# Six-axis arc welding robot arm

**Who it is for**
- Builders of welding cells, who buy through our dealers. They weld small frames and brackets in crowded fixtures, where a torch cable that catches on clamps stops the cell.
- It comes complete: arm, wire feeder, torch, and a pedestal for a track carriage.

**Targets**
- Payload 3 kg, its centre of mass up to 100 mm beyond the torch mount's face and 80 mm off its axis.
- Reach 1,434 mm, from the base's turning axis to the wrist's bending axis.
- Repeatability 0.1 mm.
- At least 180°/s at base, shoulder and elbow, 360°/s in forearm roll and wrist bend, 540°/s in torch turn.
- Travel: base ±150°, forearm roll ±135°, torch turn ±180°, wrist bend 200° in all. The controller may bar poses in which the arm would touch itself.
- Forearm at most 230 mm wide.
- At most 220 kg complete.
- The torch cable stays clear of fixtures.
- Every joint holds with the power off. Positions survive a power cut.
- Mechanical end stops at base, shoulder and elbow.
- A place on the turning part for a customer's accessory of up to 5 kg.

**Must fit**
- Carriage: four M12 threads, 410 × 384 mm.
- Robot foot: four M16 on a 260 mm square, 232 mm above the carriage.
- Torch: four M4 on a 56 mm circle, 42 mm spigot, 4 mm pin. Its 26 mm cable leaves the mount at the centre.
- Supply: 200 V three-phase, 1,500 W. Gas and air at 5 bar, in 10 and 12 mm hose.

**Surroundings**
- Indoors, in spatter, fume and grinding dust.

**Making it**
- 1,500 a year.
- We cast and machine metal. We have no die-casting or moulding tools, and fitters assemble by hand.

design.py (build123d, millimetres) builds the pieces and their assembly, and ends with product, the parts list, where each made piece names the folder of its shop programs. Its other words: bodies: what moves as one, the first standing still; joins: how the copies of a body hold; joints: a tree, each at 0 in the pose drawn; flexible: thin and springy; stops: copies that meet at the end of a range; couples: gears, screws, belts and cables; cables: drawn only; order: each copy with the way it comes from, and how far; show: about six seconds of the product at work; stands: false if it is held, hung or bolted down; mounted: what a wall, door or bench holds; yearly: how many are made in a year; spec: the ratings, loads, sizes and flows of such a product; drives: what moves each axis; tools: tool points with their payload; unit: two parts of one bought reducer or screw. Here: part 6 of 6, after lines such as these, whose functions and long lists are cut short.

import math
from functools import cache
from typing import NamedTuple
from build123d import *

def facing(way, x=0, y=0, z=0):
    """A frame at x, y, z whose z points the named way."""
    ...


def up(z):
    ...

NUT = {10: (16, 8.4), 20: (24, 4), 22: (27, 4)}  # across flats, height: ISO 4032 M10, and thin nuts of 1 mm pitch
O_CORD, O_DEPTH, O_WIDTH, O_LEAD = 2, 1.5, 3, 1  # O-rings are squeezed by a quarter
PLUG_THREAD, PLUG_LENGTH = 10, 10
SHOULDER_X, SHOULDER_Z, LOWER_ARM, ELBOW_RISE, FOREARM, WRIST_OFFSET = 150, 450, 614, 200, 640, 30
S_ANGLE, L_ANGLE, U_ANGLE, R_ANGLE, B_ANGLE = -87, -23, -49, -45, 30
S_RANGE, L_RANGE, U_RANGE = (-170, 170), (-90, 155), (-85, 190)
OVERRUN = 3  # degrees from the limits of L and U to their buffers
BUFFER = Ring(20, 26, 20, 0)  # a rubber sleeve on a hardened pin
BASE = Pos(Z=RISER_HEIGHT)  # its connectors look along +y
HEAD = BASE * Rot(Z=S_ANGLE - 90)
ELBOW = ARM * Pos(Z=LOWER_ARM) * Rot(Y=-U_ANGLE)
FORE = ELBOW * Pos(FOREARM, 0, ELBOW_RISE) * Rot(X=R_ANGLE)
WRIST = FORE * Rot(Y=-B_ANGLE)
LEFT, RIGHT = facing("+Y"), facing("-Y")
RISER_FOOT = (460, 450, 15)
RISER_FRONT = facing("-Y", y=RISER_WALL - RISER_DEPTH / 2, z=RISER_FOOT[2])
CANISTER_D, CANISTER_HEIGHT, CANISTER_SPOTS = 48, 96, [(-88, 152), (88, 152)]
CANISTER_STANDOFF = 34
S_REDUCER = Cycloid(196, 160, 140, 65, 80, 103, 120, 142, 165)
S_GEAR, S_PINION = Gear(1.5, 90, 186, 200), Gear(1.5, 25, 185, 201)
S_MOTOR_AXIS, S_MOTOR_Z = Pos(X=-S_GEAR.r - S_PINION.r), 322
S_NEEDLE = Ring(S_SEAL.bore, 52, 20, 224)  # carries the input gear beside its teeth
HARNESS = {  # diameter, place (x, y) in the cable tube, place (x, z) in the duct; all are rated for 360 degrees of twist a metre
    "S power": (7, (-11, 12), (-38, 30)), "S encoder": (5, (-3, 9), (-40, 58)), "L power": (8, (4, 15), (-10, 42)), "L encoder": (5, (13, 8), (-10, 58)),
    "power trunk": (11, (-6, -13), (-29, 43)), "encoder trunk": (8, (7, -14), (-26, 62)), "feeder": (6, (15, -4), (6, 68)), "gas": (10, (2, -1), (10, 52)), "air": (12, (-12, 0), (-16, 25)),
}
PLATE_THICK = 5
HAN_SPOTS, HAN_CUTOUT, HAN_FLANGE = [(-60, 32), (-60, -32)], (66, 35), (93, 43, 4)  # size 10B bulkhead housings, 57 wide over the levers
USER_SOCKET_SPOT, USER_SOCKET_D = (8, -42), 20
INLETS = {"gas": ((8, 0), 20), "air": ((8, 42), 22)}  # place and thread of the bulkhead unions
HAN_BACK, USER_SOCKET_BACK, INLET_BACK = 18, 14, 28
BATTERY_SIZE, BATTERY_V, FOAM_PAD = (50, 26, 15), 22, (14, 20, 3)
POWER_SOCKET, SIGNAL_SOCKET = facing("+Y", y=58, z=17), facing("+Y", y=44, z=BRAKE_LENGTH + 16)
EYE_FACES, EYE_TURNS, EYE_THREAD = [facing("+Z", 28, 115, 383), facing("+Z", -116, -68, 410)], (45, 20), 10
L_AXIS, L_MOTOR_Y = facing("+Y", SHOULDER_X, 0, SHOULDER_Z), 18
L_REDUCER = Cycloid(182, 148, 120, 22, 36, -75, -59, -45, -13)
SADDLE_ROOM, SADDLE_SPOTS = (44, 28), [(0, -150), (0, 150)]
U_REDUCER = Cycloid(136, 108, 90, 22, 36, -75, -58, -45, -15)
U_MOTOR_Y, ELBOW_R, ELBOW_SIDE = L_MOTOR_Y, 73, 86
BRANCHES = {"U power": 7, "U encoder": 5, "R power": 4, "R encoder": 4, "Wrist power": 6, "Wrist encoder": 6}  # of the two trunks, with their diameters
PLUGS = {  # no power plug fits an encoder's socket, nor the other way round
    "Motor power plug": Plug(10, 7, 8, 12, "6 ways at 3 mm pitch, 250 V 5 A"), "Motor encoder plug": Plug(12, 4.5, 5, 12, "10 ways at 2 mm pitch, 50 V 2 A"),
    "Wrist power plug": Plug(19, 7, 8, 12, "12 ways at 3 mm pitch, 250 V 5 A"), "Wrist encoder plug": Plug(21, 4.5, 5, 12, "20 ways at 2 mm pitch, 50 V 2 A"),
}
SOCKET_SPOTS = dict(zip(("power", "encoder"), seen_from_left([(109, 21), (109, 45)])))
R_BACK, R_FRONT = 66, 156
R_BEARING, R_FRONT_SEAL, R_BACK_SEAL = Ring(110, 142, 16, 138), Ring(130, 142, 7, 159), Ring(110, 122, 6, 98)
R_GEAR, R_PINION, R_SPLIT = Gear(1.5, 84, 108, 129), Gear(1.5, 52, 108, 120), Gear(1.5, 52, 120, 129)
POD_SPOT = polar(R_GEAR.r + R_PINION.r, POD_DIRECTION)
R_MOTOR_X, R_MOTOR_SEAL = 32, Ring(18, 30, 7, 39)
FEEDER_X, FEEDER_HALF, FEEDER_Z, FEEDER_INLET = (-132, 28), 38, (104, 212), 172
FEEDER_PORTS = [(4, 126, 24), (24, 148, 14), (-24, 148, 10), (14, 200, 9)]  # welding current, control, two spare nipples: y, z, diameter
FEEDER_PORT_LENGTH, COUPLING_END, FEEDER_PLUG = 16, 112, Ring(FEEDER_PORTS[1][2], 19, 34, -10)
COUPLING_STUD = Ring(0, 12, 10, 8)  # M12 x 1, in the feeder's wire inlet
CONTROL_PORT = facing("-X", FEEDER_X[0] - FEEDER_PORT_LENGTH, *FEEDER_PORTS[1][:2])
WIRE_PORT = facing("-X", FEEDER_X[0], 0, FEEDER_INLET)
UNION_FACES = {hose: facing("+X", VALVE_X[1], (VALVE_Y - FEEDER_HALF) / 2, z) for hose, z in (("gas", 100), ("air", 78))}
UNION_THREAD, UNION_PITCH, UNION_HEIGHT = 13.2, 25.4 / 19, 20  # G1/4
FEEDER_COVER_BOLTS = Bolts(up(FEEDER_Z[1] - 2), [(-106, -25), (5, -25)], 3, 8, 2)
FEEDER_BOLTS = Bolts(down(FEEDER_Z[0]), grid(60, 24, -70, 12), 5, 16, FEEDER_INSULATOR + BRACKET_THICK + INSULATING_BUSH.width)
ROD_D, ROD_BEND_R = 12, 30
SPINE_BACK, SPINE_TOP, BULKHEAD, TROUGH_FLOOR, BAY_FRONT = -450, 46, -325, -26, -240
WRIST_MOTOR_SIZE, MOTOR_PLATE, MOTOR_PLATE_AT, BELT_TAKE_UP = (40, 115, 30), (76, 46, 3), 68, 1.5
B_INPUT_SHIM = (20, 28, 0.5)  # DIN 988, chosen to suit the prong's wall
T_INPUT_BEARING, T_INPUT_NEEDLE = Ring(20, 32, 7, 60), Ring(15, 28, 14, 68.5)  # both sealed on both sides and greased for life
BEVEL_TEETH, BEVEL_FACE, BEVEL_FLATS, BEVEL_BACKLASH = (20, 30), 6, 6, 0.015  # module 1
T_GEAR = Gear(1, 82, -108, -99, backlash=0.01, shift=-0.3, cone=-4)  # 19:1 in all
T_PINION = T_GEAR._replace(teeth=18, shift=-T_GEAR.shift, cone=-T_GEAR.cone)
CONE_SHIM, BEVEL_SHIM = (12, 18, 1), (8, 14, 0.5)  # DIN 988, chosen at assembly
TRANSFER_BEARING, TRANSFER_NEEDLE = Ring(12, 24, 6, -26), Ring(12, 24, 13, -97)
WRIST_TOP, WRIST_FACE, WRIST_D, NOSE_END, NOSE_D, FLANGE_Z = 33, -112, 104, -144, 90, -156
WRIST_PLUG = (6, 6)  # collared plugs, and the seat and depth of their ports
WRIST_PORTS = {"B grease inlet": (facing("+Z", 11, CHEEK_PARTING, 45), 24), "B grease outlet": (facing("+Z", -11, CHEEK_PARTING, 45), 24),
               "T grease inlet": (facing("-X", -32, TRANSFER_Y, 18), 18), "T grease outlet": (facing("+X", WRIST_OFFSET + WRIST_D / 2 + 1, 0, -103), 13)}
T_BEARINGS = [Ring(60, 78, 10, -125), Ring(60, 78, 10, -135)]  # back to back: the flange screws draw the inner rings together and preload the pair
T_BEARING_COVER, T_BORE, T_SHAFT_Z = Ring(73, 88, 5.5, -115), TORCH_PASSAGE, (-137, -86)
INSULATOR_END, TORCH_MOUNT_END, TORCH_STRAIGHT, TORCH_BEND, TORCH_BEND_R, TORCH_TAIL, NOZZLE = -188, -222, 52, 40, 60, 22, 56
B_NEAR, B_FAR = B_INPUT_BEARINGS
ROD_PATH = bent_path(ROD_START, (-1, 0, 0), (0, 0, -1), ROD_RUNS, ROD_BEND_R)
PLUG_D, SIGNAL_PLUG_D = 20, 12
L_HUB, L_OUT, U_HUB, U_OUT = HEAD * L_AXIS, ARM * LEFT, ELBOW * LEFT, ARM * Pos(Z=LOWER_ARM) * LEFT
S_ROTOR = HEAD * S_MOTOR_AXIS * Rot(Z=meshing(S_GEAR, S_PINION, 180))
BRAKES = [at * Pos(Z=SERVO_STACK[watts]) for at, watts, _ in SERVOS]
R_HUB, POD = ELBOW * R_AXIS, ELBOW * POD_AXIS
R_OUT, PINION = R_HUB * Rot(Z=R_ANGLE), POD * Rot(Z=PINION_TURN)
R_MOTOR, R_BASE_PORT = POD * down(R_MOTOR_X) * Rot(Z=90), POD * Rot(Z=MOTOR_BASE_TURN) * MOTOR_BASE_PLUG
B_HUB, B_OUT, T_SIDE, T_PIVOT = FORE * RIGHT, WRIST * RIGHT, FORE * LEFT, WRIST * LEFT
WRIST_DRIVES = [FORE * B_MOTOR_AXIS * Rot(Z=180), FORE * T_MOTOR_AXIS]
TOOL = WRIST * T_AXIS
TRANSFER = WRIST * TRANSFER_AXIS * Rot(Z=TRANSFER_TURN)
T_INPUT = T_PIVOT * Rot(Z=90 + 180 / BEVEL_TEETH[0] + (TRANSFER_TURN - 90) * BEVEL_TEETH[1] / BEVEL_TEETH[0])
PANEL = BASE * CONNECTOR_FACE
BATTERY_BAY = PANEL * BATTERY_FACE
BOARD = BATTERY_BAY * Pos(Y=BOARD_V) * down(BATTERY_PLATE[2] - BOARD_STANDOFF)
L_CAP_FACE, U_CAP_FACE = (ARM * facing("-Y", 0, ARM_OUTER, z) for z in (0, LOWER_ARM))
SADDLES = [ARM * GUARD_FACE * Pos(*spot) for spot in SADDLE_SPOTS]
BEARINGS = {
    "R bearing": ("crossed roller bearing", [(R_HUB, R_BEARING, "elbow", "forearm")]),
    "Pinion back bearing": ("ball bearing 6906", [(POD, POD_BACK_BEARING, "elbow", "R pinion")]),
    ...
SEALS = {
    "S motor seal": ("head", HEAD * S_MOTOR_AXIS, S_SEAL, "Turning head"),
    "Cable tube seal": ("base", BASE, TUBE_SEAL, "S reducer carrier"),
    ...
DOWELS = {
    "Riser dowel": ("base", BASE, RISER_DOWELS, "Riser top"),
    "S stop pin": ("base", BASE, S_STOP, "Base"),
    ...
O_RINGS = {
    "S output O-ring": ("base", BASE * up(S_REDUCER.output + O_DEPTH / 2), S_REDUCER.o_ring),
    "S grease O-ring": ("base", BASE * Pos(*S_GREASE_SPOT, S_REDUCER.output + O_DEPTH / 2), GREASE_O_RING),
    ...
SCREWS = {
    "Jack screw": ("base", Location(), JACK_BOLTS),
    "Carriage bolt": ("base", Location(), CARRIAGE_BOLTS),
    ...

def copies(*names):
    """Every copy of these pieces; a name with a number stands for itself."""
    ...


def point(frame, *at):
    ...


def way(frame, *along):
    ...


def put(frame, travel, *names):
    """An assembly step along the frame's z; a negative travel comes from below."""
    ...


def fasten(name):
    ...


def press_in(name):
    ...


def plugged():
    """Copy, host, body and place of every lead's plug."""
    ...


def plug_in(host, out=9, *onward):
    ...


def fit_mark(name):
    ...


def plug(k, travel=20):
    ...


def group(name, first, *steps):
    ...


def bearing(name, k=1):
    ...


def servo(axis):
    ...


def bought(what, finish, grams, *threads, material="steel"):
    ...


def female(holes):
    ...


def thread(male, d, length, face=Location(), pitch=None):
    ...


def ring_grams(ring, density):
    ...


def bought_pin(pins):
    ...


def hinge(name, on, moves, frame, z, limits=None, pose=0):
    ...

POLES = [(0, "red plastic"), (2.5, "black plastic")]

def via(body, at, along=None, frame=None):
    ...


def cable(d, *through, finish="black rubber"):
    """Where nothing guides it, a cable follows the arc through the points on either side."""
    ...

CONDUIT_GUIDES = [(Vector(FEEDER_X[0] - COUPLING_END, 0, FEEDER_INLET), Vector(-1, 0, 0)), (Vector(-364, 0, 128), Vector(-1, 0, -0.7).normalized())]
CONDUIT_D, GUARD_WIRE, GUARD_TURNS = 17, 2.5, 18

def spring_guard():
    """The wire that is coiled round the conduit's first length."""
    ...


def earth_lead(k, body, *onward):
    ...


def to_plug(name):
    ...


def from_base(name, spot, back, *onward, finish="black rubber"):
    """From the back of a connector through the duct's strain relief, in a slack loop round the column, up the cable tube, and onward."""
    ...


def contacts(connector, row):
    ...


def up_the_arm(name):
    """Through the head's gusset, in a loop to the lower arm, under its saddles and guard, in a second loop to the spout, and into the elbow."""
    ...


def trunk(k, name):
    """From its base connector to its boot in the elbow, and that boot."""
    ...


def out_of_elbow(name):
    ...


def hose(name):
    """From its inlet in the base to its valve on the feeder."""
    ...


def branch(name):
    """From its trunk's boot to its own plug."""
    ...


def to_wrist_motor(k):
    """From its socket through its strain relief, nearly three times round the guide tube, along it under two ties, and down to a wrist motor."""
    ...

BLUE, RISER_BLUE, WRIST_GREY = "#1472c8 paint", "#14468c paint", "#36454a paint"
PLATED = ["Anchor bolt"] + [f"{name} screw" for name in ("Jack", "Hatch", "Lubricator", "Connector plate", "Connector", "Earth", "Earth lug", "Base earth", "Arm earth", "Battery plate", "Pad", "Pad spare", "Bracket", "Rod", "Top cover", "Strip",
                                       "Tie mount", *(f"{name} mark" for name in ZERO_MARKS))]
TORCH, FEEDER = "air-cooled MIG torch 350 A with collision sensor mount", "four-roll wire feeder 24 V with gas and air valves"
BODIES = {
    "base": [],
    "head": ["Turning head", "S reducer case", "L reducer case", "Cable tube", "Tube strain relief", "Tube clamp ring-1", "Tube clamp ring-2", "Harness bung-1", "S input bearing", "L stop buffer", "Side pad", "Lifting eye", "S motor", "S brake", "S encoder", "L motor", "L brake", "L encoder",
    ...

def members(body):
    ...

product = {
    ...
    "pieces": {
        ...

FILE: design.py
        "Bevel pinion": bought("ground bevel gear, module 1, 20 teeth, hardened, bore 8 with two flats", "steel", 12),
        "Bevel wheel": bought("ground bevel gear, module 1, 30 teeth, hardened, bore 8 with two flats", "steel", 28),
        "B belt": bought("toothed belt S4.5M 711 x 6", "black rubber", 12, material="rubber CR"),
        "T belt": bought("toothed belt S4.5M 932 x 6", "black rubber", 16, material="rubber CR"),
        "Backlash spring": bought("tension spring 2 x 10, 7 coils, 45 N/mm, initial tension 50 N, free length 30 in the eyes, fitted 34", "steel", 6, material="spring steel"),
        **{name: bought("shim ring DIN 988 {} x {} x {}".format(*size), "steel", grams) for name, size, grams in (("Cone shim", CONE_SHIM, 1.1), ("Bevel shim", BEVEL_SHIM, 0.4), ("B input shim", B_INPUT_SHIM, 1.2))},
        **{name: bought_pin(pins) for name, (_, _, pins, _) in DOWELS.items()},
        "S input bearing": bought("needle bearing NK 42/20, {} x {} x {}".format(*S_NEEDLE), "steel", 86),
        "Guide bush": bought("snap-in flanged plain bush 45 x 50 x 16, for 1.5 sheet", "black plastic", 8, material="PA6"),
        "Guide grommet": bought("grommet 44.5 x 50", "black rubber", 14, material="rubber NBR"),
        "Lead tie": bought("cable tie 4.8 x 200", "white plastic", 1, material="PA6") | {"flexible": True},
        **{name: bought(f"keyed and latched plug, {plug.rating}", "black plastic" if "power" in name else "white plastic", round(plug.width / 4), material="PA6-GF30 V0") for name, plug in PLUGS.items()},
        **{f"Wrist {kind} socket": bought("snap-in panel socket, " + PLUGS[f"Wrist {kind} plug"].rating, finish, 5, material="PA6 V0") for kind, finish in (("power", "black plastic"), ("encoder", "white plastic"))},
        "Feeder plug": bought("round control plug, 10 pins, 50 V 5 A", "black plastic", 20, thread(False, FEEDER_PLUG.bore, FEEDER_PLUG.at, pitch=1), material="zinc"),
        "Pod cap": bought("rubber-cased end cap VK 32 x 5", BLUE, 5, material="rubber NBR"),
        "Insulating bush": bought("collared insulating bush M5, 7 x 6", "black plastic", 0.3, material="PA6-GF30"),
        "Pinion key": bought("parallel key DIN 6885 B 8 x 7 x 10", "steel", 4.4), "Pulley key": bought("parallel key DIN 6885 AB 4 x 4 x 10", "steel", 1.2),
        "Power plug": bought("angled motor and brake plug, 6 pins, 23 A", "#2a2e2e plastic", 60, thread(False, PLUG_D, 6, pitch=1), material="zinc"),
        "Encoder plug": bought("angled encoder plug, 10 pins", "zinc steel", 25, thread(False, SIGNAL_PLUG_D, 6, pitch=1), material="zinc"),
        "Base power connector": bought("coded bulkhead connector size 10B, 250 V, 42 pin contacts of 10 to 40 A", "grey paint", 220, material="aluminium"),
        "Base encoder connector": bought("coded bulkhead connector size 10B, 250 V, 42 socket contacts of 10 A", "grey paint", 220, material="aluminium"),
        "User socket": bought("round user signal socket, 17 pins", "zinc steel", 40, thread(True, USER_SOCKET_D, -USER_SOCKET_BACK, pitch=1), material="zinc"),
        **{name: bought(f"lock nut M{m}x1", "zinc steel", 6, thread(False, m, NUT[m][1], pitch=1)) for name, m in (("Panel nut", USER_SOCKET_D), ("Air inlet nut", INLETS["air"][1]))},
        "Earth lug": bought("ring terminal DIN 46234 5-2.5", "zinc steel", 1, material="copper"),
        "Foam pad": bought("self-adhesive foam pad 14 x 20 x 3", "black rubber", 0.1, material="foam"),
        "Circlip": bought("circlip DIN 472 47 x 1.75", "blackened steel", 7, material="spring steel") | {"flexible": True},
        "Shaft circlip": bought("circlip DIN 471 30 x 1.5", "blackened steel", 3.3, material="spring steel") | {"flexible": True},
        "Battery": bought("encoder backup battery pack 3.6 V, primary, with fuse, lead and plug", "white plastic", 40, material="PVC"),
        "Grease plug": bought("screw plug M10", BLUE, 7, thread(True, PLUG_THREAD, -PLUG_LENGTH)),
        **{name: bought("collared screw plug M6", finish, 3, thread(True, WRIST_PLUG[0], -WRIST_PLUG[1])) for name, finish in (("Wrist plug", "blackened steel"), ("R base plug", BLUE))},
        **{f"{name.title()} union": bought(f"push-in tube union {HARNESS[name][0]} mm, G1/4", "brass", 25, thread(True, UNION_THREAD, -8, pitch=UNION_PITCH), material="brass") for name in INLETS},
        **{f"{name.title()} inlet": bought(f"push-in bulkhead union {HARNESS[name][0]} mm", "brass", 70, thread(True, m, -INLET_BACK, pitch=1), material="brass") for name, (_, m) in INLETS.items()},
        "Lifting eye": bought("eye bolt DIN 580 M10", BLUE, 110, thread(True, EYE_THREAD, -17)),
        **{f"{axis} stop buffer": bought("buffer sleeve {} x {} x {}, 90 Shore A".format(*BUFFER), "black rubber", 5, material="rubber NBR") for axis in "SLU"},
        "Harness saddle": bought("cable saddle clamp {} x {}".format(*SADDLE_ROOM), "black plastic", 8, material="PA6"),
        "Tie mount": bought("screw-on cable tie mount 21 x 21", "black plastic", 1.2, material="PA6"),
        "Carriage washer": bought("large washer ISO 7093 12", "zinc steel", 22),
        "Lubricator": bought("single-point lubricator 125 ml with clip", "light grey plastic", 260, material="PA6"),
        "Wire feeder": bought(FEEDER, "#4a4d4c paint", 3480, female(FEEDER_BOLTS.tapped()), female(FEEDER_COVER_BOLTS.tapped()), thread(True, FEEDER_PLUG.bore, FEEDER_PLUG.at, CONTROL_PORT, 1),
                              thread(False, COUPLING_STUD.d, -COUPLING_STUD.width - 2, WIRE_PORT * up(COUPLING_STUD.end), 1), *(thread(False, UNION_THREAD, -11, face, UNION_PITCH) for face in UNION_FACES.values()), material="aluminium"),
        "Feeder cover": bought(FEEDER, "clear", 45, material="PC"),
        "Conduit coupling": bought("quick coupling for wire conduit, M12x1", "zinc steel", 120, thread(True, COUPLING_STUD.d, COUPLING_STUD.width, up(COUPLING_STUD.at), 1)),
        "Torch insulator": bought(TORCH, "#4b423c plastic", 130, material="bakelite"),
        "Torch mount": bought(TORCH, "#4b423c paint", 520, material="aluminium"), "Torch neck": bought(TORCH, "stainless steel", 220), "Gas nozzle": bought(TORCH, "copper", 60, material="copper"),
        "Long pin": bought("grooved pin with neck DIN 1469 4 x 16", "steel", 1.6), "Short pin": bought("grooved pin with neck DIN 1469 4 x 8", "steel", 0.8),
        "Set screw": {"bought": "ISO4026 M3x5"}, "Flywheel screw": {"bought": "ISO4026 M3x10"}, "Standoff": {"bought": "STANDOFF M3x8"},
        "Anchor washer": {"bought": "ISO7089 M16"}, "Earth washer": {"bought": "ISO7089 M5"}, "Jack nut": {"bought": "ISO4032 M10"},
        **{name: {"bought": f"ORING {bore:g}x{O_CORD}"} for name, (_, _, bore) in O_RINGS.items()},
        **{f"{name} {part} ring": bought("{}, {} x {} x {}".format(what, *places[0][1]), "steel", ring_grams(places[0][1], 2.9)) for name, (what, places) in BEARINGS.items() for part in ("outer", "inner")},
        **{name: bought("shaft seal {} x {} x {}".format(*ring) + " in FKM" * ("motor" in name), "black rubber", ring_grams(ring, 1.5), material="rubber FKM" if "motor" in name else "rubber NBR") for name, (_, _, ring, _) in SEALS.items()},
        **{name: {"bought": f"ISO4762 M{joint.m}x{joint.length}", "finish": "zinc steel" if name in PLATED else BLUE if name == "Blanking screw" else "blackened steel"} for name, (_, _, joint) in SCREWS.items()},
        "Carriage bolt": bought("socket cap screw M12, into the carriage", "zinc steel", 35),
    },
    "bodies": {body: members(body) for body in BODIES},
    "joins": [
        *[[wall, plate, "weld"] for wall in copies("Riser front", "Riser back", "Riser side") for plate in copies("Riser foot", "Riser top")],  # MAG fillet welds
        ["Conduit rod-1", "Rod plate-1", "weld"],
        *[[f"{name}-1", f"{housing}-1", "press"] for name, (_, _, _, housing) in SEALS.items()],
        *[[copy, "Battery plate-1", "press"] for copy in copies("Standoff")],
        *[[copy, "R pinion-1", "press"] for copy in copies("Long pin")],
        *[[copy, "R split gear-1", "press"] for copy in copies("Short pin")],
        ["Duct strain relief-1", "Base-1", "press"], ["Tube strain relief-1", "Cable tube-1", "press"],
        ["Lead strain relief-1", "Elbow casing-1", "press"], ["Guide bush-1", "R back cover-1", "snap"], ["Guide tube-1", "Guide grommet-1", "press"],
        ["S input bearing-1", "Turning head-1", "press"], ["R collar-1", "R pinion-1", "press"],
        ["Guide grommet-1", "Forearm-1", "press"], *[[copy, "Guide tube-1", "tie"] for copy in copies("Lead tie")],
        *[[copy, f"{host}-1", "press"] for name, (_, _, _, host) in DOWELS.items() for copy in copies(name)],
        *[[*pair, "press"] for axis in "SLU" for pair in zip(copies(f"{axis} stop buffer"), copies(f"{axis} stop pin"))],
        *[[copy, f"{host}-1", "press"] for copy, host, _, _ in plugged()], *[[f"Wrist {kind} socket-1", "Socket plate-1", "snap"] for kind in SOCKET_SPOTS],
        ["Harness bung-1", "Turning head-1", "press"], *[[copy, "Elbow casing-1", "press"] for copy in copies("Harness bung-2", "Outlet seal", "Pod cap")],
        *[[*pair, "clamp"] for pair in zip(copies("Harness saddle"), copies("Saddle liner"))],
        *[[bearing("T bearing", k)[0], "T housing-1", "press"] for k in (1, 2)],
        ["Foam pad-1", "Battery holder-1", "glue"], ["Circlip-1", "Elbow casing-1", "snap"], ["Shaft circlip-1", "R pinion shaft-1", "snap"],
        *[[ring, f"{seat}-1", "press"] for name, seats in {"T input bearing": ("T pivot", "T input shaft"), "T input needle bearing": ("T pivot", "T input shaft"), "Pinion back bearing": ("Elbow casing", "R pinion shaft"),
                                                             "Transfer bearing": ("Wrist body",), "Transfer needle bearing": ("Wrist body",), "T pivot bearing": ("Forearm", "T pivot"),
                                                             "Wrist bearing": ("Wrist body", "B pivot")}.items() for ring, seat in zip(bearing(name), seats)],
    ],
    # Ranges are the controller's. S, L and U have buffers just beyond them.
    "joints": [
        hinge("S", "base", "head", HEAD, S_REDUCER.face, S_RANGE, S_ANGLE),
        hinge("L", "head", "lower arm", L_HUB, L_REDUCER.face, L_RANGE, L_ANGLE),
        hinge("U", "lower arm", "elbow", ELBOW * RIGHT, -U_REDUCER.face, U_RANGE, U_ANGLE),
        hinge("R", "elbow", "forearm", R_HUB, R_BEARING.at + 8, (-150, 150), R_ANGLE),
        hinge("B", "forearm", "wrist", B_HUB, 0, (-45, 180), B_ANGLE),
        hinge("T", "wrist", "flange", TOOL, T_BEARINGS[0].at, (-200, 200)),
        hinge("S centre gear", "head", "S centre gear", HEAD, S_REDUCER.face),
        hinge("S rotor", "head", "S rotor", S_ROTOR, S_MOTOR_Z),
        hinge("L rotor", "head", "L rotor", L_HUB, L_MOTOR_Y),
        hinge("U rotor", "elbow", "U rotor", U_HUB, U_MOTOR_Y),
        hinge("R pinion", "elbow", "R pinion", POD, R_PINION.end),
        hinge("R rotor", "elbow", "R rotor", POD, R_MOTOR_X),
        hinge("B input", "forearm", "B input", B_HUB, B_NEAR.end),
        hinge("B rotor", "forearm", "B rotor", WRIST_DRIVES[0], MOTOR_PLATE_AT),
        hinge("T transfer", "wrist", "T transfer", TRANSFER, TRANSFER_BEARING.at),
        hinge("T input", "wrist", "T input", T_INPUT, T_INPUT_BEARING.end),
        hinge("T rotor", "forearm", "T rotor", WRIST_DRIVES[1], MOTOR_PLATE_AT),
    ],
    "couples": [
        {"follows": "S centre gear", "drive": "S", "ratio": -35, "between": ["S reducer hub-1", "S reducer carrier-1"], "unit": True},
        {"follows": "S rotor", "drive": "S centre gear", "ratio": -S_GEAR.teeth / S_PINION.teeth, "between": ["S input gear-1", "S centre gear-1"]},
        {"follows": "L rotor", "drive": "L", "ratio": 121, "between": ["L input gear-1", "L reducer carrier-1"], "unit": True},
        {"follows": "U rotor", "drive": "U", "ratio": 108, "between": ["U input gear-1", "U reducer carrier-1"], "unit": True},
        {"follows": "R pinion", "drive": "R", "ratio": -R_GEAR.teeth / R_PINION.teeth, "between": ["R pinion-1", "R gear-1"]},
        {"follows": "R rotor", "drive": "R pinion", "ratio": -50, "between": ["R wave generator-1", "R flexspline-1"], "unit": True},
        {"follows": "B input", "drive": "B", "ratio": 51, "between": ["B wave generator-1", "B circular spline-1"], "unit": True},
        {"follows": "B rotor", "drive": "B input", "between": ["B motor pulley-1", "B pulley-1"], "belt": "B belt-1"},
        {"follows": "T transfer", "drive": "T", "ratio": -T_GEAR.teeth / T_PINION.teeth, "between": ["Transfer shaft-1", "T output shaft-1"]},
        {"follows": "T input", "drive": "T transfer", "ratio": BEVEL_TEETH[1] / BEVEL_TEETH[0], "between": ["Bevel pinion-1", "Bevel wheel-1"]},
        {"follows": "T rotor", "drive": "T input", "between": ["T motor pulley-1", "T pulley-1"], "belt": "T belt-1"},  # the rotor also turns with B
    ],
    # Rated motor torques 2.86, 5.39 and 0.318 N m, through ratios of 126, 121, 108, 80.8, 81.6 and 18.8, less the gearing's losses. The amplifiers limit the peaks to what the reducers bear.
    "drives": [
        {"joint": "S", "by": copies("S motor", "S rotor"), "rated": 285, "peak": 850, "speed": 220, "brake": True},
        {"joint": "L", "by": copies("L motor", "L rotor"), "rated": 520, "peak": 1300, "speed": 200, "brake": True},
        {"joint": "U", "by": copies("U motor", "U rotor"), "rated": 240, "peak": 610, "speed": 220, "brake": True},
        {"joint": "R", "by": copies("R motor", "R rotor"), "rated": 18, "peak": 54, "speed": 410, "brake": True},
        {"joint": "B", "by": copies("B motor", "B rotor"), "rated": 17, "peak": 39, "speed": 410, "brake": True},
        {"joint": "T", "by": copies("T motor", "T rotor"), "rated": 5.3, "peak": 16, "speed": 610, "brake": True, "with": "B"},
    ],
    "stops": [{"joint": axis, "at": limit + side * overrun - pose, "between": [f"{axis} stop buffer-{k}", f"{dog}-1"]}
              for axis, limits, overrun, pose, buffers, dog in (("S", S_RANGE, 1, S_ANGLE, (1, 1), "Turning head"), ("L", L_RANGE, OVERRUN, L_ANGLE, (1, 1), "Lower arm"), ("U", U_RANGE, OVERRUN, U_ANGLE, (1, 2), "Lower arm"))
              for limit, side, k in zip(limits, (-1, 1), buffers)],
    "tools": [{"on": "Tool flange-1", "at": point(TOOL, 0, 0, FLANGE_Z), "payload_kg": 3}],
    # The cabinet (3 x 200 V, 1.5 kVA) holds the breaker and fuses, six amplifiers, the brake outputs and the two-channel stop circuit, which cuts the amplifiers and drops the brakes.
    # Rails: motor phases 200 V from the amplifiers (peak: L 17 A, S and U 11 A, R, B and T 2.9 A) and brakes 24 V 2.2 A, both by the base power connector;
    # encoders 5 V 0.9 A by the base encoder connector, backed by the battery board's 3.6 V 1 mA; feeder 24 V 5 A, gas valve and collision sensor by the user socket.
    # S and L have a power cable (phases, earth, brake) and an encoder cable each. The two trunks branch in the elbow: to U's and R's own plugs, and to the two wrist sockets,
    # where the leads of B and T start (2 x 6 ways for power, 2 x 10 for encoders). The feeder's lead runs to its own plug. The collision sensor's two cores run in the torch cable.
    # The earth core bonds connector plate, base and lower arm at their own lugs, and head, elbow and forearm at their motors' frames; the riser lies bare under the base.
    # The wrist holds nothing at mains voltage. Feeder and torch are insulated from the arm.
    # Gas and air run from the base's inlets to the feeder's valves; from there the torch cable carries them, with wire and welding current, to the nozzle.
    "cables": [
        *[from_base(f"{axis} {kind}", *contacts(k, row), to_plug(f"{axis} {kind}")) for axis, row in (("S", -20), ("L", 20)) for k, kind in enumerate(("power", "encoder"))],
        *trunk(0, "power trunk"), *trunk(1, "encoder trunk"),
        from_base("feeder", USER_SOCKET_SPOT, USER_SOCKET_BACK, *up_the_arm("feeder"), *out_of_elbow("feeder"), via("elbow", (0, 0, FEEDER_PLUG.end), (0, 0, -1), ELBOW * CONTROL_PORT)),
        hose("gas"), hose("air"),
        earth_lead(0, "base", via("base", (-100, 6, -22), frame=PANEL), via("base", (-94, 24, -32), frame=PANEL), via("base", (HAN_SPOTS[0][0] - 29, HAN_SPOTS[0][1], PLATE_THICK - HAN_BACK), (0, 0, 1), PANEL)),
        earth_lead(1, "base", via("base", (HAN_SPOTS[0][0] - 29, HAN_SPOTS[0][1] + 8, PLATE_THICK - HAN_BACK), (0, 0, 1), PANEL)),
        earth_lead(2, "lower arm", via("lower arm", (10, -14, 5), (-0.4, 1, 0), SADDLES[0])),  # out of the power trunk
        *[cable(1.5, via("base", (19, -pole, 9), (0, 0, 1), BOARD), via("base", (20, pole - 22, -42), (-1, 0, 0), PANEL), via("base", (HAN_SPOTS[1][0] + 28, HAN_SPOTS[1][1] + 10 + pole, PLATE_THICK - HAN_BACK), (0, 0, 1), PANEL), finish=finish) for pole, finish in POLES],
        *[cable(1.5, via("base", (pole - BATTERY_SIZE[0] / 2 + 4, BATTERY_V, -BATTERY_SIZE[2]), (0, 0, -1), BATTERY_BAY), via("base", (-18 - pole, 7, 9), (0, 0, -1), BOARD), finish=finish) for pole, finish in POLES],

        *[cable(3, via("base", (u, v + CANISTER_HEIGHT / 2 + 52, CANISTER_STANDOFF), (-0.6, 1, 0), RISER_FRONT), via("base", (u - 56, v + 52, 22), (0, -1, 0), RISER_FRONT), via("base", (u - 46, 50, 20 + 4 * k), (-0.1, -1, 0), RISER_FRONT),
                via("base", (u - 84, 3, 20 + 4 * k), (-1, 0, 0), RISER_FRONT), via("base", (-RISER_FOOT[0] / 2, 3, 20 + 4 * k), (-1, 0, 0), RISER_FRONT)) for k, (u, v) in enumerate(CANISTER_SPOTS)],  # lubricator lines, cut short of the track
        *[cable(4, via("base", (u, v - CANISTER_HEIGHT / 2 - 8, CANISTER_STANDOFF), (0, -1, 0), RISER_FRONT), via("base", (u, 36, 18 - 5 * k), (0, -1, 0), RISER_FRONT),
                *[via("base", (x, 3, 18 - 5 * k), (1, 0, 0), RISER_FRONT) for x in (u + 34, RISER_FOOT[0] / 2)]) for k, (u, v) in enumerate(CANISTER_SPOTS)],
        *[branch(name) for name in BRANCHES],
        *[to_wrist_motor(k) for k in range(4)],
        cable(26, via("elbow", (R_BACK - 4, 0, ELBOW_RISE), (1, 0, 0)), via("forearm", (BULKHEAD, 0, 0), (1, 0, 0)), via("forearm", (-200, 0, 0), (1, 0, 0)),
              via("wrist", (WRIST_OFFSET, 0, T_SHAFT_Z[1]), (0, 0, -1)), via("flange", (WRIST_OFFSET, 0, INSULATOR_END), (0, 0, -1))),  # torch cable
        spring_guard(),
        cable(CONDUIT_D, *[via("elbow", *guide) for guide in CONDUIT_GUIDES], via("elbow", (-456, 4, 38), (-0.7, 0, -1)), via("elbow", (-496, 0, -80), (0, 0, -1)), via("elbow", (-310, 0, -485), (0.6, 0, -1)), finish="#3a3a3a plastic"),  # wire conduit, cut short of its drum
        cable(3, via("elbow", ROD_PATH @ 0.97 - (0, 0, ROD_D / 2), (0.4, 0.2, -1)), via("elbow", (-442, 0, 66), (0.6, 0.3, -1)), finish="white plastic"),  # ties the conduit to the rod
        cable(22, via("elbow", (FEEDER_X[0] - FEEDER_PORT_LENGTH, *FEEDER_PORTS[0][:2]), (-1, 0, -0.4)), via("elbow", (-186, 0, 24), (0.5, 0, -1)), via("elbow", (-118, -10, -66), (0.45, 0, -1)), via("elbow", (-56, -10, -320), (0.05, 0, -1)),
              via("elbow", (-116, -10, -408), (-1, 0, 0)), via("elbow", (-214, -10, -330), (-0.8, 0, 1)), via("elbow", (-470, -32, 72), (-0.55, 0, 1)), finish="#45433f rubber"),  # welding current lead, cut short of its power source
    ],
    # The harness comes made up. It is drawn in from the base, plugs first and one at a time, before the slit rubbers are slipped over it and pressed home
    "order": [
        {"put": ["Riser foot-1"]},
        put(BASE, 30, "Riser side"), put(BASE, 220, "Riser front", "Riser back"), put(BASE, 30, "Riser top"), press_in("Riser dowel"),
        *[step for k in range(1, 5) for step in (group(f"jack {k}", [f"Jack screw-{k}"], put(BASE, -30, f"Jack nut-{k}")), put(BASE, 20, f"@jack {k}"))],
        put(RISER_FRONT, 20, "Riser hatch"), fasten("Hatch screw"),

        group("S reducer", ["S reducer case", "S reducer carrier", "S reducer hub"], put(HEAD, 30, "S centre gear"), fasten("S gear screw"), put(HEAD, -20, "Cable tube seal"), put(HEAD, -10, "S output O-ring", "S grease O-ring"), put(HEAD, 60, "S case O-ring")),
        group("base", ["Base"], *fit_mark("Base"), press_in("S stop pin"), put(BASE, 25, "S stop buffer"), plug(10), put(PANEL, 110, "Duct strain relief"), put(PANEL, 70, "Earth lug-2"), put(PANEL, 70, "Base earth screw")),
        group("column", ["Turning head"], *fit_mark("Skirt"), *fit_mark("Head"), fasten("Blanking screw"), press_in("L stop pin"), put(L_HUB, -25, "L stop buffer"), put(HEAD, 110, "S input bearing"), put(HEAD, 40, "S motor seal"), put(L_HUB, 40, "L motor seal"), put(HEAD, -100, "@S reducer"), fasten("S case screw"), put(HEAD, -60, "@base"), fasten("S output screw"),
              put(BASE, -20, "Base cover"), fasten("Base cover screw")),
        put(BASE, 40, "@column"), put(BASE, 10, "Anchor washer"), fasten("Anchor bolt"),
        put(HEAD, 300, "Cable tube"), put(HEAD, 30, "Tube strain relief"), put(HEAD, 30, "Tube clamp ring-1"), fasten("Tube screw"), plug(3), plug(6, 180),
        put(L_HUB, -20, "Harness bung-1"), put(L_HUB, -20, "Tube clamp ring-2"), fasten("Gusset screw"),
        group("S drive", servo("S"), put(HEAD, -40, "S input gear"), put(HEAD, -130, "S input screw")),
        put(HEAD, 160, "@S drive"), fasten("S motor screw"),

        *[group(f"{axis} reducer", [f"{axis} reducer case", f"{axis} reducer carrier"], put(at, 40, f"{axis} case O-ring"), put(at, -10, f"{axis} output O-ring")) for axis, at in (("L", L_HUB), ("U", U_HUB))],
        put(L_HUB, -60, "@L reducer"), fasten("L case screw"),
        group("lower arm", ["Lower arm"], *fit_mark("Arm"), press_in("L dowel"), press_in("U dowel"), plug(7, 60), plug(9, 60)),
        put(L_HUB, -40, "@lower arm"), put(L_HUB, -60, "L screw ring"), put(L_HUB, -100, "L output screw"), put(L_HUB, -10, "L hub cap"), fasten("L cap screw"),
        plug(1), plug(2),
        group("L drive", servo("L"), put(L_HUB, -40, "L input gear"), fasten("L input screw")),
        put(L_HUB, 120, "@L drive"), fasten("L motor screw"),

        group("split gear", ["R split gear"], put(POD, 12, "Short pin")),
        group("sprung pinion", ["R pinion"], put(POD, 20, "Long pin"), put(POD, 20, "@split gear"), put(POD, 20, "R collar"), put(POD, 12, "Backlash spring")),
        group("pinion shaft", ["R pinion shaft"], put(POD, 60, *bearing("Pinion back bearing")), put(POD, 40, "Shaft circlip"), put(PINION * facing("+X"), 10, "Pinion key")),
        group("R output", ["R shaft"], press_in("Forearm dowel"), put(R_HUB, -30, *bearing("R bearing")), put(R_HUB, -20, "R gear"), put(R_HUB, -20, "R seal sleeve"), fasten("R gear screw")),
        group("R drive", ["R motor base"], put(R_BASE_PORT, 10, "R base plug"), put(POD, 40, "R motor seal"), put(POD, -40, "R motor", "R rotor"), fasten("R motor screw"), put(POD, 40, "R wave generator"), fasten("R generator screw")),
        group("U drive", servo("U"), put(U_HUB, -40, "U input gear"), fasten("U input screw")),
        group("elbow", ["Elbow casing"], press_in("U stop pin"), put(U_HUB, -25, "U stop buffer"),
              {"put": copies("Lead strain relief"), "path": [way(ELBOW, 0, 0, 60), way(ELBOW, -50, 0, 0)]},
              put(POD, -90, *bearing("Pinion front bearing")),
              {"put": ["@sprung pinion"], "path": [way(R_HUB, -POD_SPOT[0], -POD_SPOT[1], 0), way(R_HUB, 0, 0, 70)]},
              put(POD, -100, "@pinion shaft"), put(POD, -40, "Circlip"), put(POD, 25, "Draw washer"), put(POD, 35, "R draw screw"), put(POD, 20, "Pod cap"),
              put(POD, -40, "R flexspline"), put(POD, -45, "R cup screw"), put(POD, -30, "R circular spline"), fasten("R spline screw"),
              put(R_HUB, 70, "R back seal"), put(R_HUB, 80, "@R output"), put(R_HUB, 40, "R cap"), put(R_HUB, 30, "R front seal"), fasten("R cap screw"), *fit_mark("Cap"), *fit_mark("Roll"),
              put(POD, -10, "R base O-ring"), put(POD, -40, "@R drive"), fasten("R base screw"), *plug_in("R motor"), plug(4), plug(5), plug(8), plug(11),
              put(U_HUB, 100, "U motor seal"), put(U_HUB, -60, "@U reducer"), fasten("U case screw"),
              put(U_HUB, 170, "@U drive"), fasten("U motor screw")),
        put(U_HUB, 40, "@elbow"), put(U_HUB, -60, "U screw ring"), put(U_HUB, -100, "U output screw"), put(U_HUB, -10, "U hub cap"), fasten("U cap screw"),

        group("transfer", ["Transfer shaft"], put(WRIST, 100, "Cone shim"), put(WRIST, 100, *bearing("Transfer needle bearing")), put(WRIST, 90, "Transfer spacer")),
        group("pinned shaft", ["T output shaft"], press_in("Flange dowel")),
        group("T output", ["T housing"], put(WRIST, 40, *bearing("T bearing", 2)), put(WRIST, 30, *bearing("T bearing")), put(WRIST, 20, "T bearing cover"), put(WRIST, -20, "T lower seal"),
              put(WRIST, 40, "@pinned shaft"), put(WRIST, -30, "Tool flange"), put(WRIST, -35, "Flange screw")),
        group("B cartridge", ["B pivot"], press_in("B cup dowel"), put(B_HUB, -20, "B preload shim"), put(B_HUB, -20, *bearing("Wrist bearing")), put(B_HUB, -20, "B flexspline"), put(B_HUB, -30, "B cup screw"), put(B_HUB, -20, "B wave generator")),
        group("wrist", ["Wrist body"], put(WRIST, -40, "T upper seal"), put(WRIST, 70, *bearing("Transfer bearing")), put(WRIST, -120, "@transfer"), put(WRIST, 70, "Bevel shim-2"), put(WRIST, 70, "Bevel wheel"), put(WRIST, 60, "End washer"), put(WRIST, 60, "Bevel screw"),
              put(WRIST, -40, "@T output"), put(WRIST, -45, "T housing screw"), put(B_HUB, 40, "B circular spline"), put(B_HUB, 45, "B spline screw"), put(B_HUB, 40, "@B cartridge"),
              *[put(WRIST * face, 12, f"Wrist plug-{k + 1}") for k, (face, _) in enumerate(WRIST_PORTS.values())]),
        group("B shaft", ["B input shaft"], put(B_HUB, -40, *bearing("B input bearing")), put(B_HUB, 30, *bearing("B input bearing", 2)), put(B_HUB, 20, "B input shim"), put(B_HUB, 45, "B input housing"), put(B_HUB * facing("+X"), 8, "Pulley key-1")),
        group("T shaft", ["T input shaft"], put(T_SIDE, -20, "Bevel shim-1"), put(T_SIDE, -20, "Bevel pinion"), put(T_SIDE, -10, "Pinion washer"), fasten("Bevel pinion screw"),
              put(T_SIDE, 40, *bearing("T input bearing")), put(T_SIDE, 45, "T pivot"), put(T_SIDE, 30, *bearing("T input needle bearing")), put(T_SIDE, 15, "Pulley key-2")),
        group("B drive", ["B motor", "B rotor"], put(B_HUB, 30, "Motor plate-1"), fasten("B motor screw"), put(B_HUB, 30, "B motor pulley"), put(WRIST_DRIVES[0] * facing("+X"), 20, "Set screw-1")),
        group("weighted pulley", ["T motor pulley"], put(T_SIDE, -15, "Flywheel"), put(WRIST_DRIVES[1] * facing("-X"), 15, "Flywheel screw")),
        group("T drive", ["T motor", "T rotor"], put(T_SIDE, 30, "Motor plate-2"), fasten("T motor screw"), put(T_SIDE, 30, "@weighted pulley"), put(WRIST_DRIVES[1] * facing("+X"), 25, "Set screw-2")),
        group("forearm", ["Forearm"], put(FORE * facing("+X"), 130, "@wrist"),
              put(B_HUB, 70, "@B shaft"), fasten("B housing screw"), put(B_HUB, 35, "B pivot dowel"),
              put(T_SIDE, 30, "T pivot collar"), put(T_SIDE, 30, *bearing("T pivot bearing")), put(T_SIDE, 20, "Bearing retainer"), fasten("Retainer screw"), put(T_SIDE, 50, "@T shaft"), put(T_SIDE, 40, "T pivot screw"),
              put(WRIST, 20, "Wrist lid"), fasten("Wrist lid screw"),
              put(B_HUB, 140, "@B drive"), fasten("B plate screw"), put(B_HUB, 20, "B pulley"), put(B_HUB, 20, "B belt"), put(B_HUB, 10, "B pulley flange", "B motor flange"), fasten("B pulley screw"), fasten("B motor flange screw"),
              put(T_SIDE, 140, "@T drive"), fasten("T plate screw"), put(T_SIDE, 20, "T pulley"), put(T_SIDE, 20, "T belt"), put(T_SIDE, 10, "T pulley flange", "T motor flange"), fasten("T pulley screw"), fasten("T motor flange screw"),
              *plug_in("B motor", 32, way(FORE, 0, 0, 130)), *plug_in("T motor", 9, way(FORE, 0, 0, 130)), put(R_HUB, 25, "Guide grommet"), put(R_HUB, -160, "Guide tube"), put(R_HUB, -150, "Lead tie-2"), put(R_HUB, -100, "Lead tie-1"),
              put(B_HUB, 30, "Right cover"), put(B_HUB, 30, "Right cover screw"), put(T_SIDE, 30, "Left cover"), put(T_SIDE, 30, "Left cover screw")),
        put(R_HUB, 130, "@forearm"), put(R_HUB, -130, "Forearm screw"),
        put(FORE, 10, "Top cover"), fasten("Top cover screw"), put(FORE, 10, "Cover strip"), fasten("Strip screw"),
        group("bushed cover", ["R back cover"], put(R_HUB, -20, "Guide bush")),
        put(R_HUB, -20, "@bushed cover"), fasten("Back cover screw"),
        put(U_HUB, -20, "Harness bung-2"), put(U_HUB, -110, "Harness spout"), fasten("Spout screw"), put(R_HUB, -25, "Outlet seal"),
        group("wrist sockets", ["Socket plate"], put(U_HUB, 20, "Wrist power socket", "Wrist encoder socket")),
        put(U_HUB, 40, "@wrist sockets"), put(U_HUB, 30, "Socket plate screw"), *plug_in("Wrist power socket", 30), *plug_in("Wrist encoder socket", 30),
        put(U_HUB, 10, "Junction gasket"), put(U_HUB, 10, "Junction cover"), fasten("Junction cover screw"),

        *[put(at * POWER_SOCKET, 8, f"Power plug-{k + 1}", f"Encoder plug-{k + 1}") for k, at in enumerate(BRAKES)],
        put(L_CAP_FACE, 10, "Saddle liner"), put(L_CAP_FACE, 35, "Harness guard", "Harness saddle"), fasten("Guard screw"), fasten("Saddle screw"), put(L_CAP_FACE, 10, "Earth lug-3"), fasten("Arm earth screw"),
        group("padded holder", ["Battery holder"], put(PANEL, 25, "Foam pad")),
        group("battery unit", ["Battery plate"], put(PANEL, 12, "Standoff"), put(PANEL, -20, "Battery board"), fasten("Board screw"), put(PANEL, -20, "Battery"), put(PANEL, -25, "@padded holder"), fasten("Holder screw")),
        group("connector panel", ["Connector plate"], put(PANEL, 35, "User socket", "Gas inlet", "Air inlet"), put(PANEL, -30, "Panel nut", "Air inlet nut"), put(PANEL, 30, "Base power connector", "Base encoder connector"), fasten("Connector screw"),
              put(PANEL, 10, "Earth washer"), fasten("Earth screw"), put(PANEL, -10, "Earth lug-1"), fasten("Earth lug screw")),
        put(PANEL, 40, "@connector panel"), fasten("Connector plate screw"), put(PANEL, 40, "@battery unit"), fasten("Battery plate screw"),
        put(HEAD, 25, "Lifting eye"), put(L_HUB, 20, "Side pad"), fasten("Pad screw"), fasten("Pad spare screw"),
        put(RISER_FRONT, 20, "Lubricator", "Tie mount"), fasten("Lubricator screw"), fasten("Tie mount screw"), put(BASE, 10, "Carriage washer"), fasten("Carriage bolt"),

        group("feeder", ["Wire feeder", "Feeder cover"], fasten("Feeder cover screw"), put(R_HUB, -15, "Conduit coupling"), put(ELBOW, -50, "Feeder insulator"), put(ELBOW, -50, "Feeder bracket"), put(ELBOW, -15, "Insulating bush"), fasten("Feeder screw"), put(R_HUB, 12, "Gas union", "Air union")),
        put(ELBOW * facing("-X"), 200, "@feeder"), fasten("Bracket screw"), put(R_HUB, -15, "Feeder plug"),
        group("conduit carrier", ["Rod plate"], put(ELBOW, 20, "Conduit rod")),
        put(ELBOW, 20, "@conduit carrier"), fasten("Rod screw"),
        group("torch", ["Torch insulator", "Torch mount", "Torch neck", "Gas nozzle"]),
        press_in("Tool dowel"), put(WRIST, -20, "@torch"), put(WRIST, -60, "Torch screw"),
    ],
    "show": [
        {"move": {"S": 70, "L": 42, "U": 34, "R": 40, "B": 6, "T": 100}, "seconds": 1.4},
        {"move": {"S": 70, "L": 56, "U": 30, "R": 55, "B": 24, "T": 110}, "seconds": 0.7},
        {"move": {"S": 112, "L": 56, "U": 30, "R": 25, "B": 24, "T": -110}, "seconds": 2.2, "steady": True},
        {"move": {"S": 180, "L": 25, "U": 50, "R": 115, "B": 60, "T": 0}, "seconds": 1.2},
        {"move": {"S": 0, "L": 0, "U": 0, "R": 0, "B": 0, "T": 0}, "seconds": 1.5},
    ],
    "stands": False,
    "mounted": copies("Riser foot", "Carriage bolt"),
    "spec": {"grams": 186000, "volts": 200, "watts": 1500, "mates": [["Base-1", "holes 260"], ["Tool flange-1", "PCD 56"]],
             "flows": [{"of": medium, "bar": 5, "in": point(PANEL, *INLETS[name][0], PLATE_THICK + 12), "out": point(ELBOW * UNION_FACES[name], 0, 0, -6), "bore": 6} for name, medium in (("gas", "argon"), ("air", "air"))]},
}
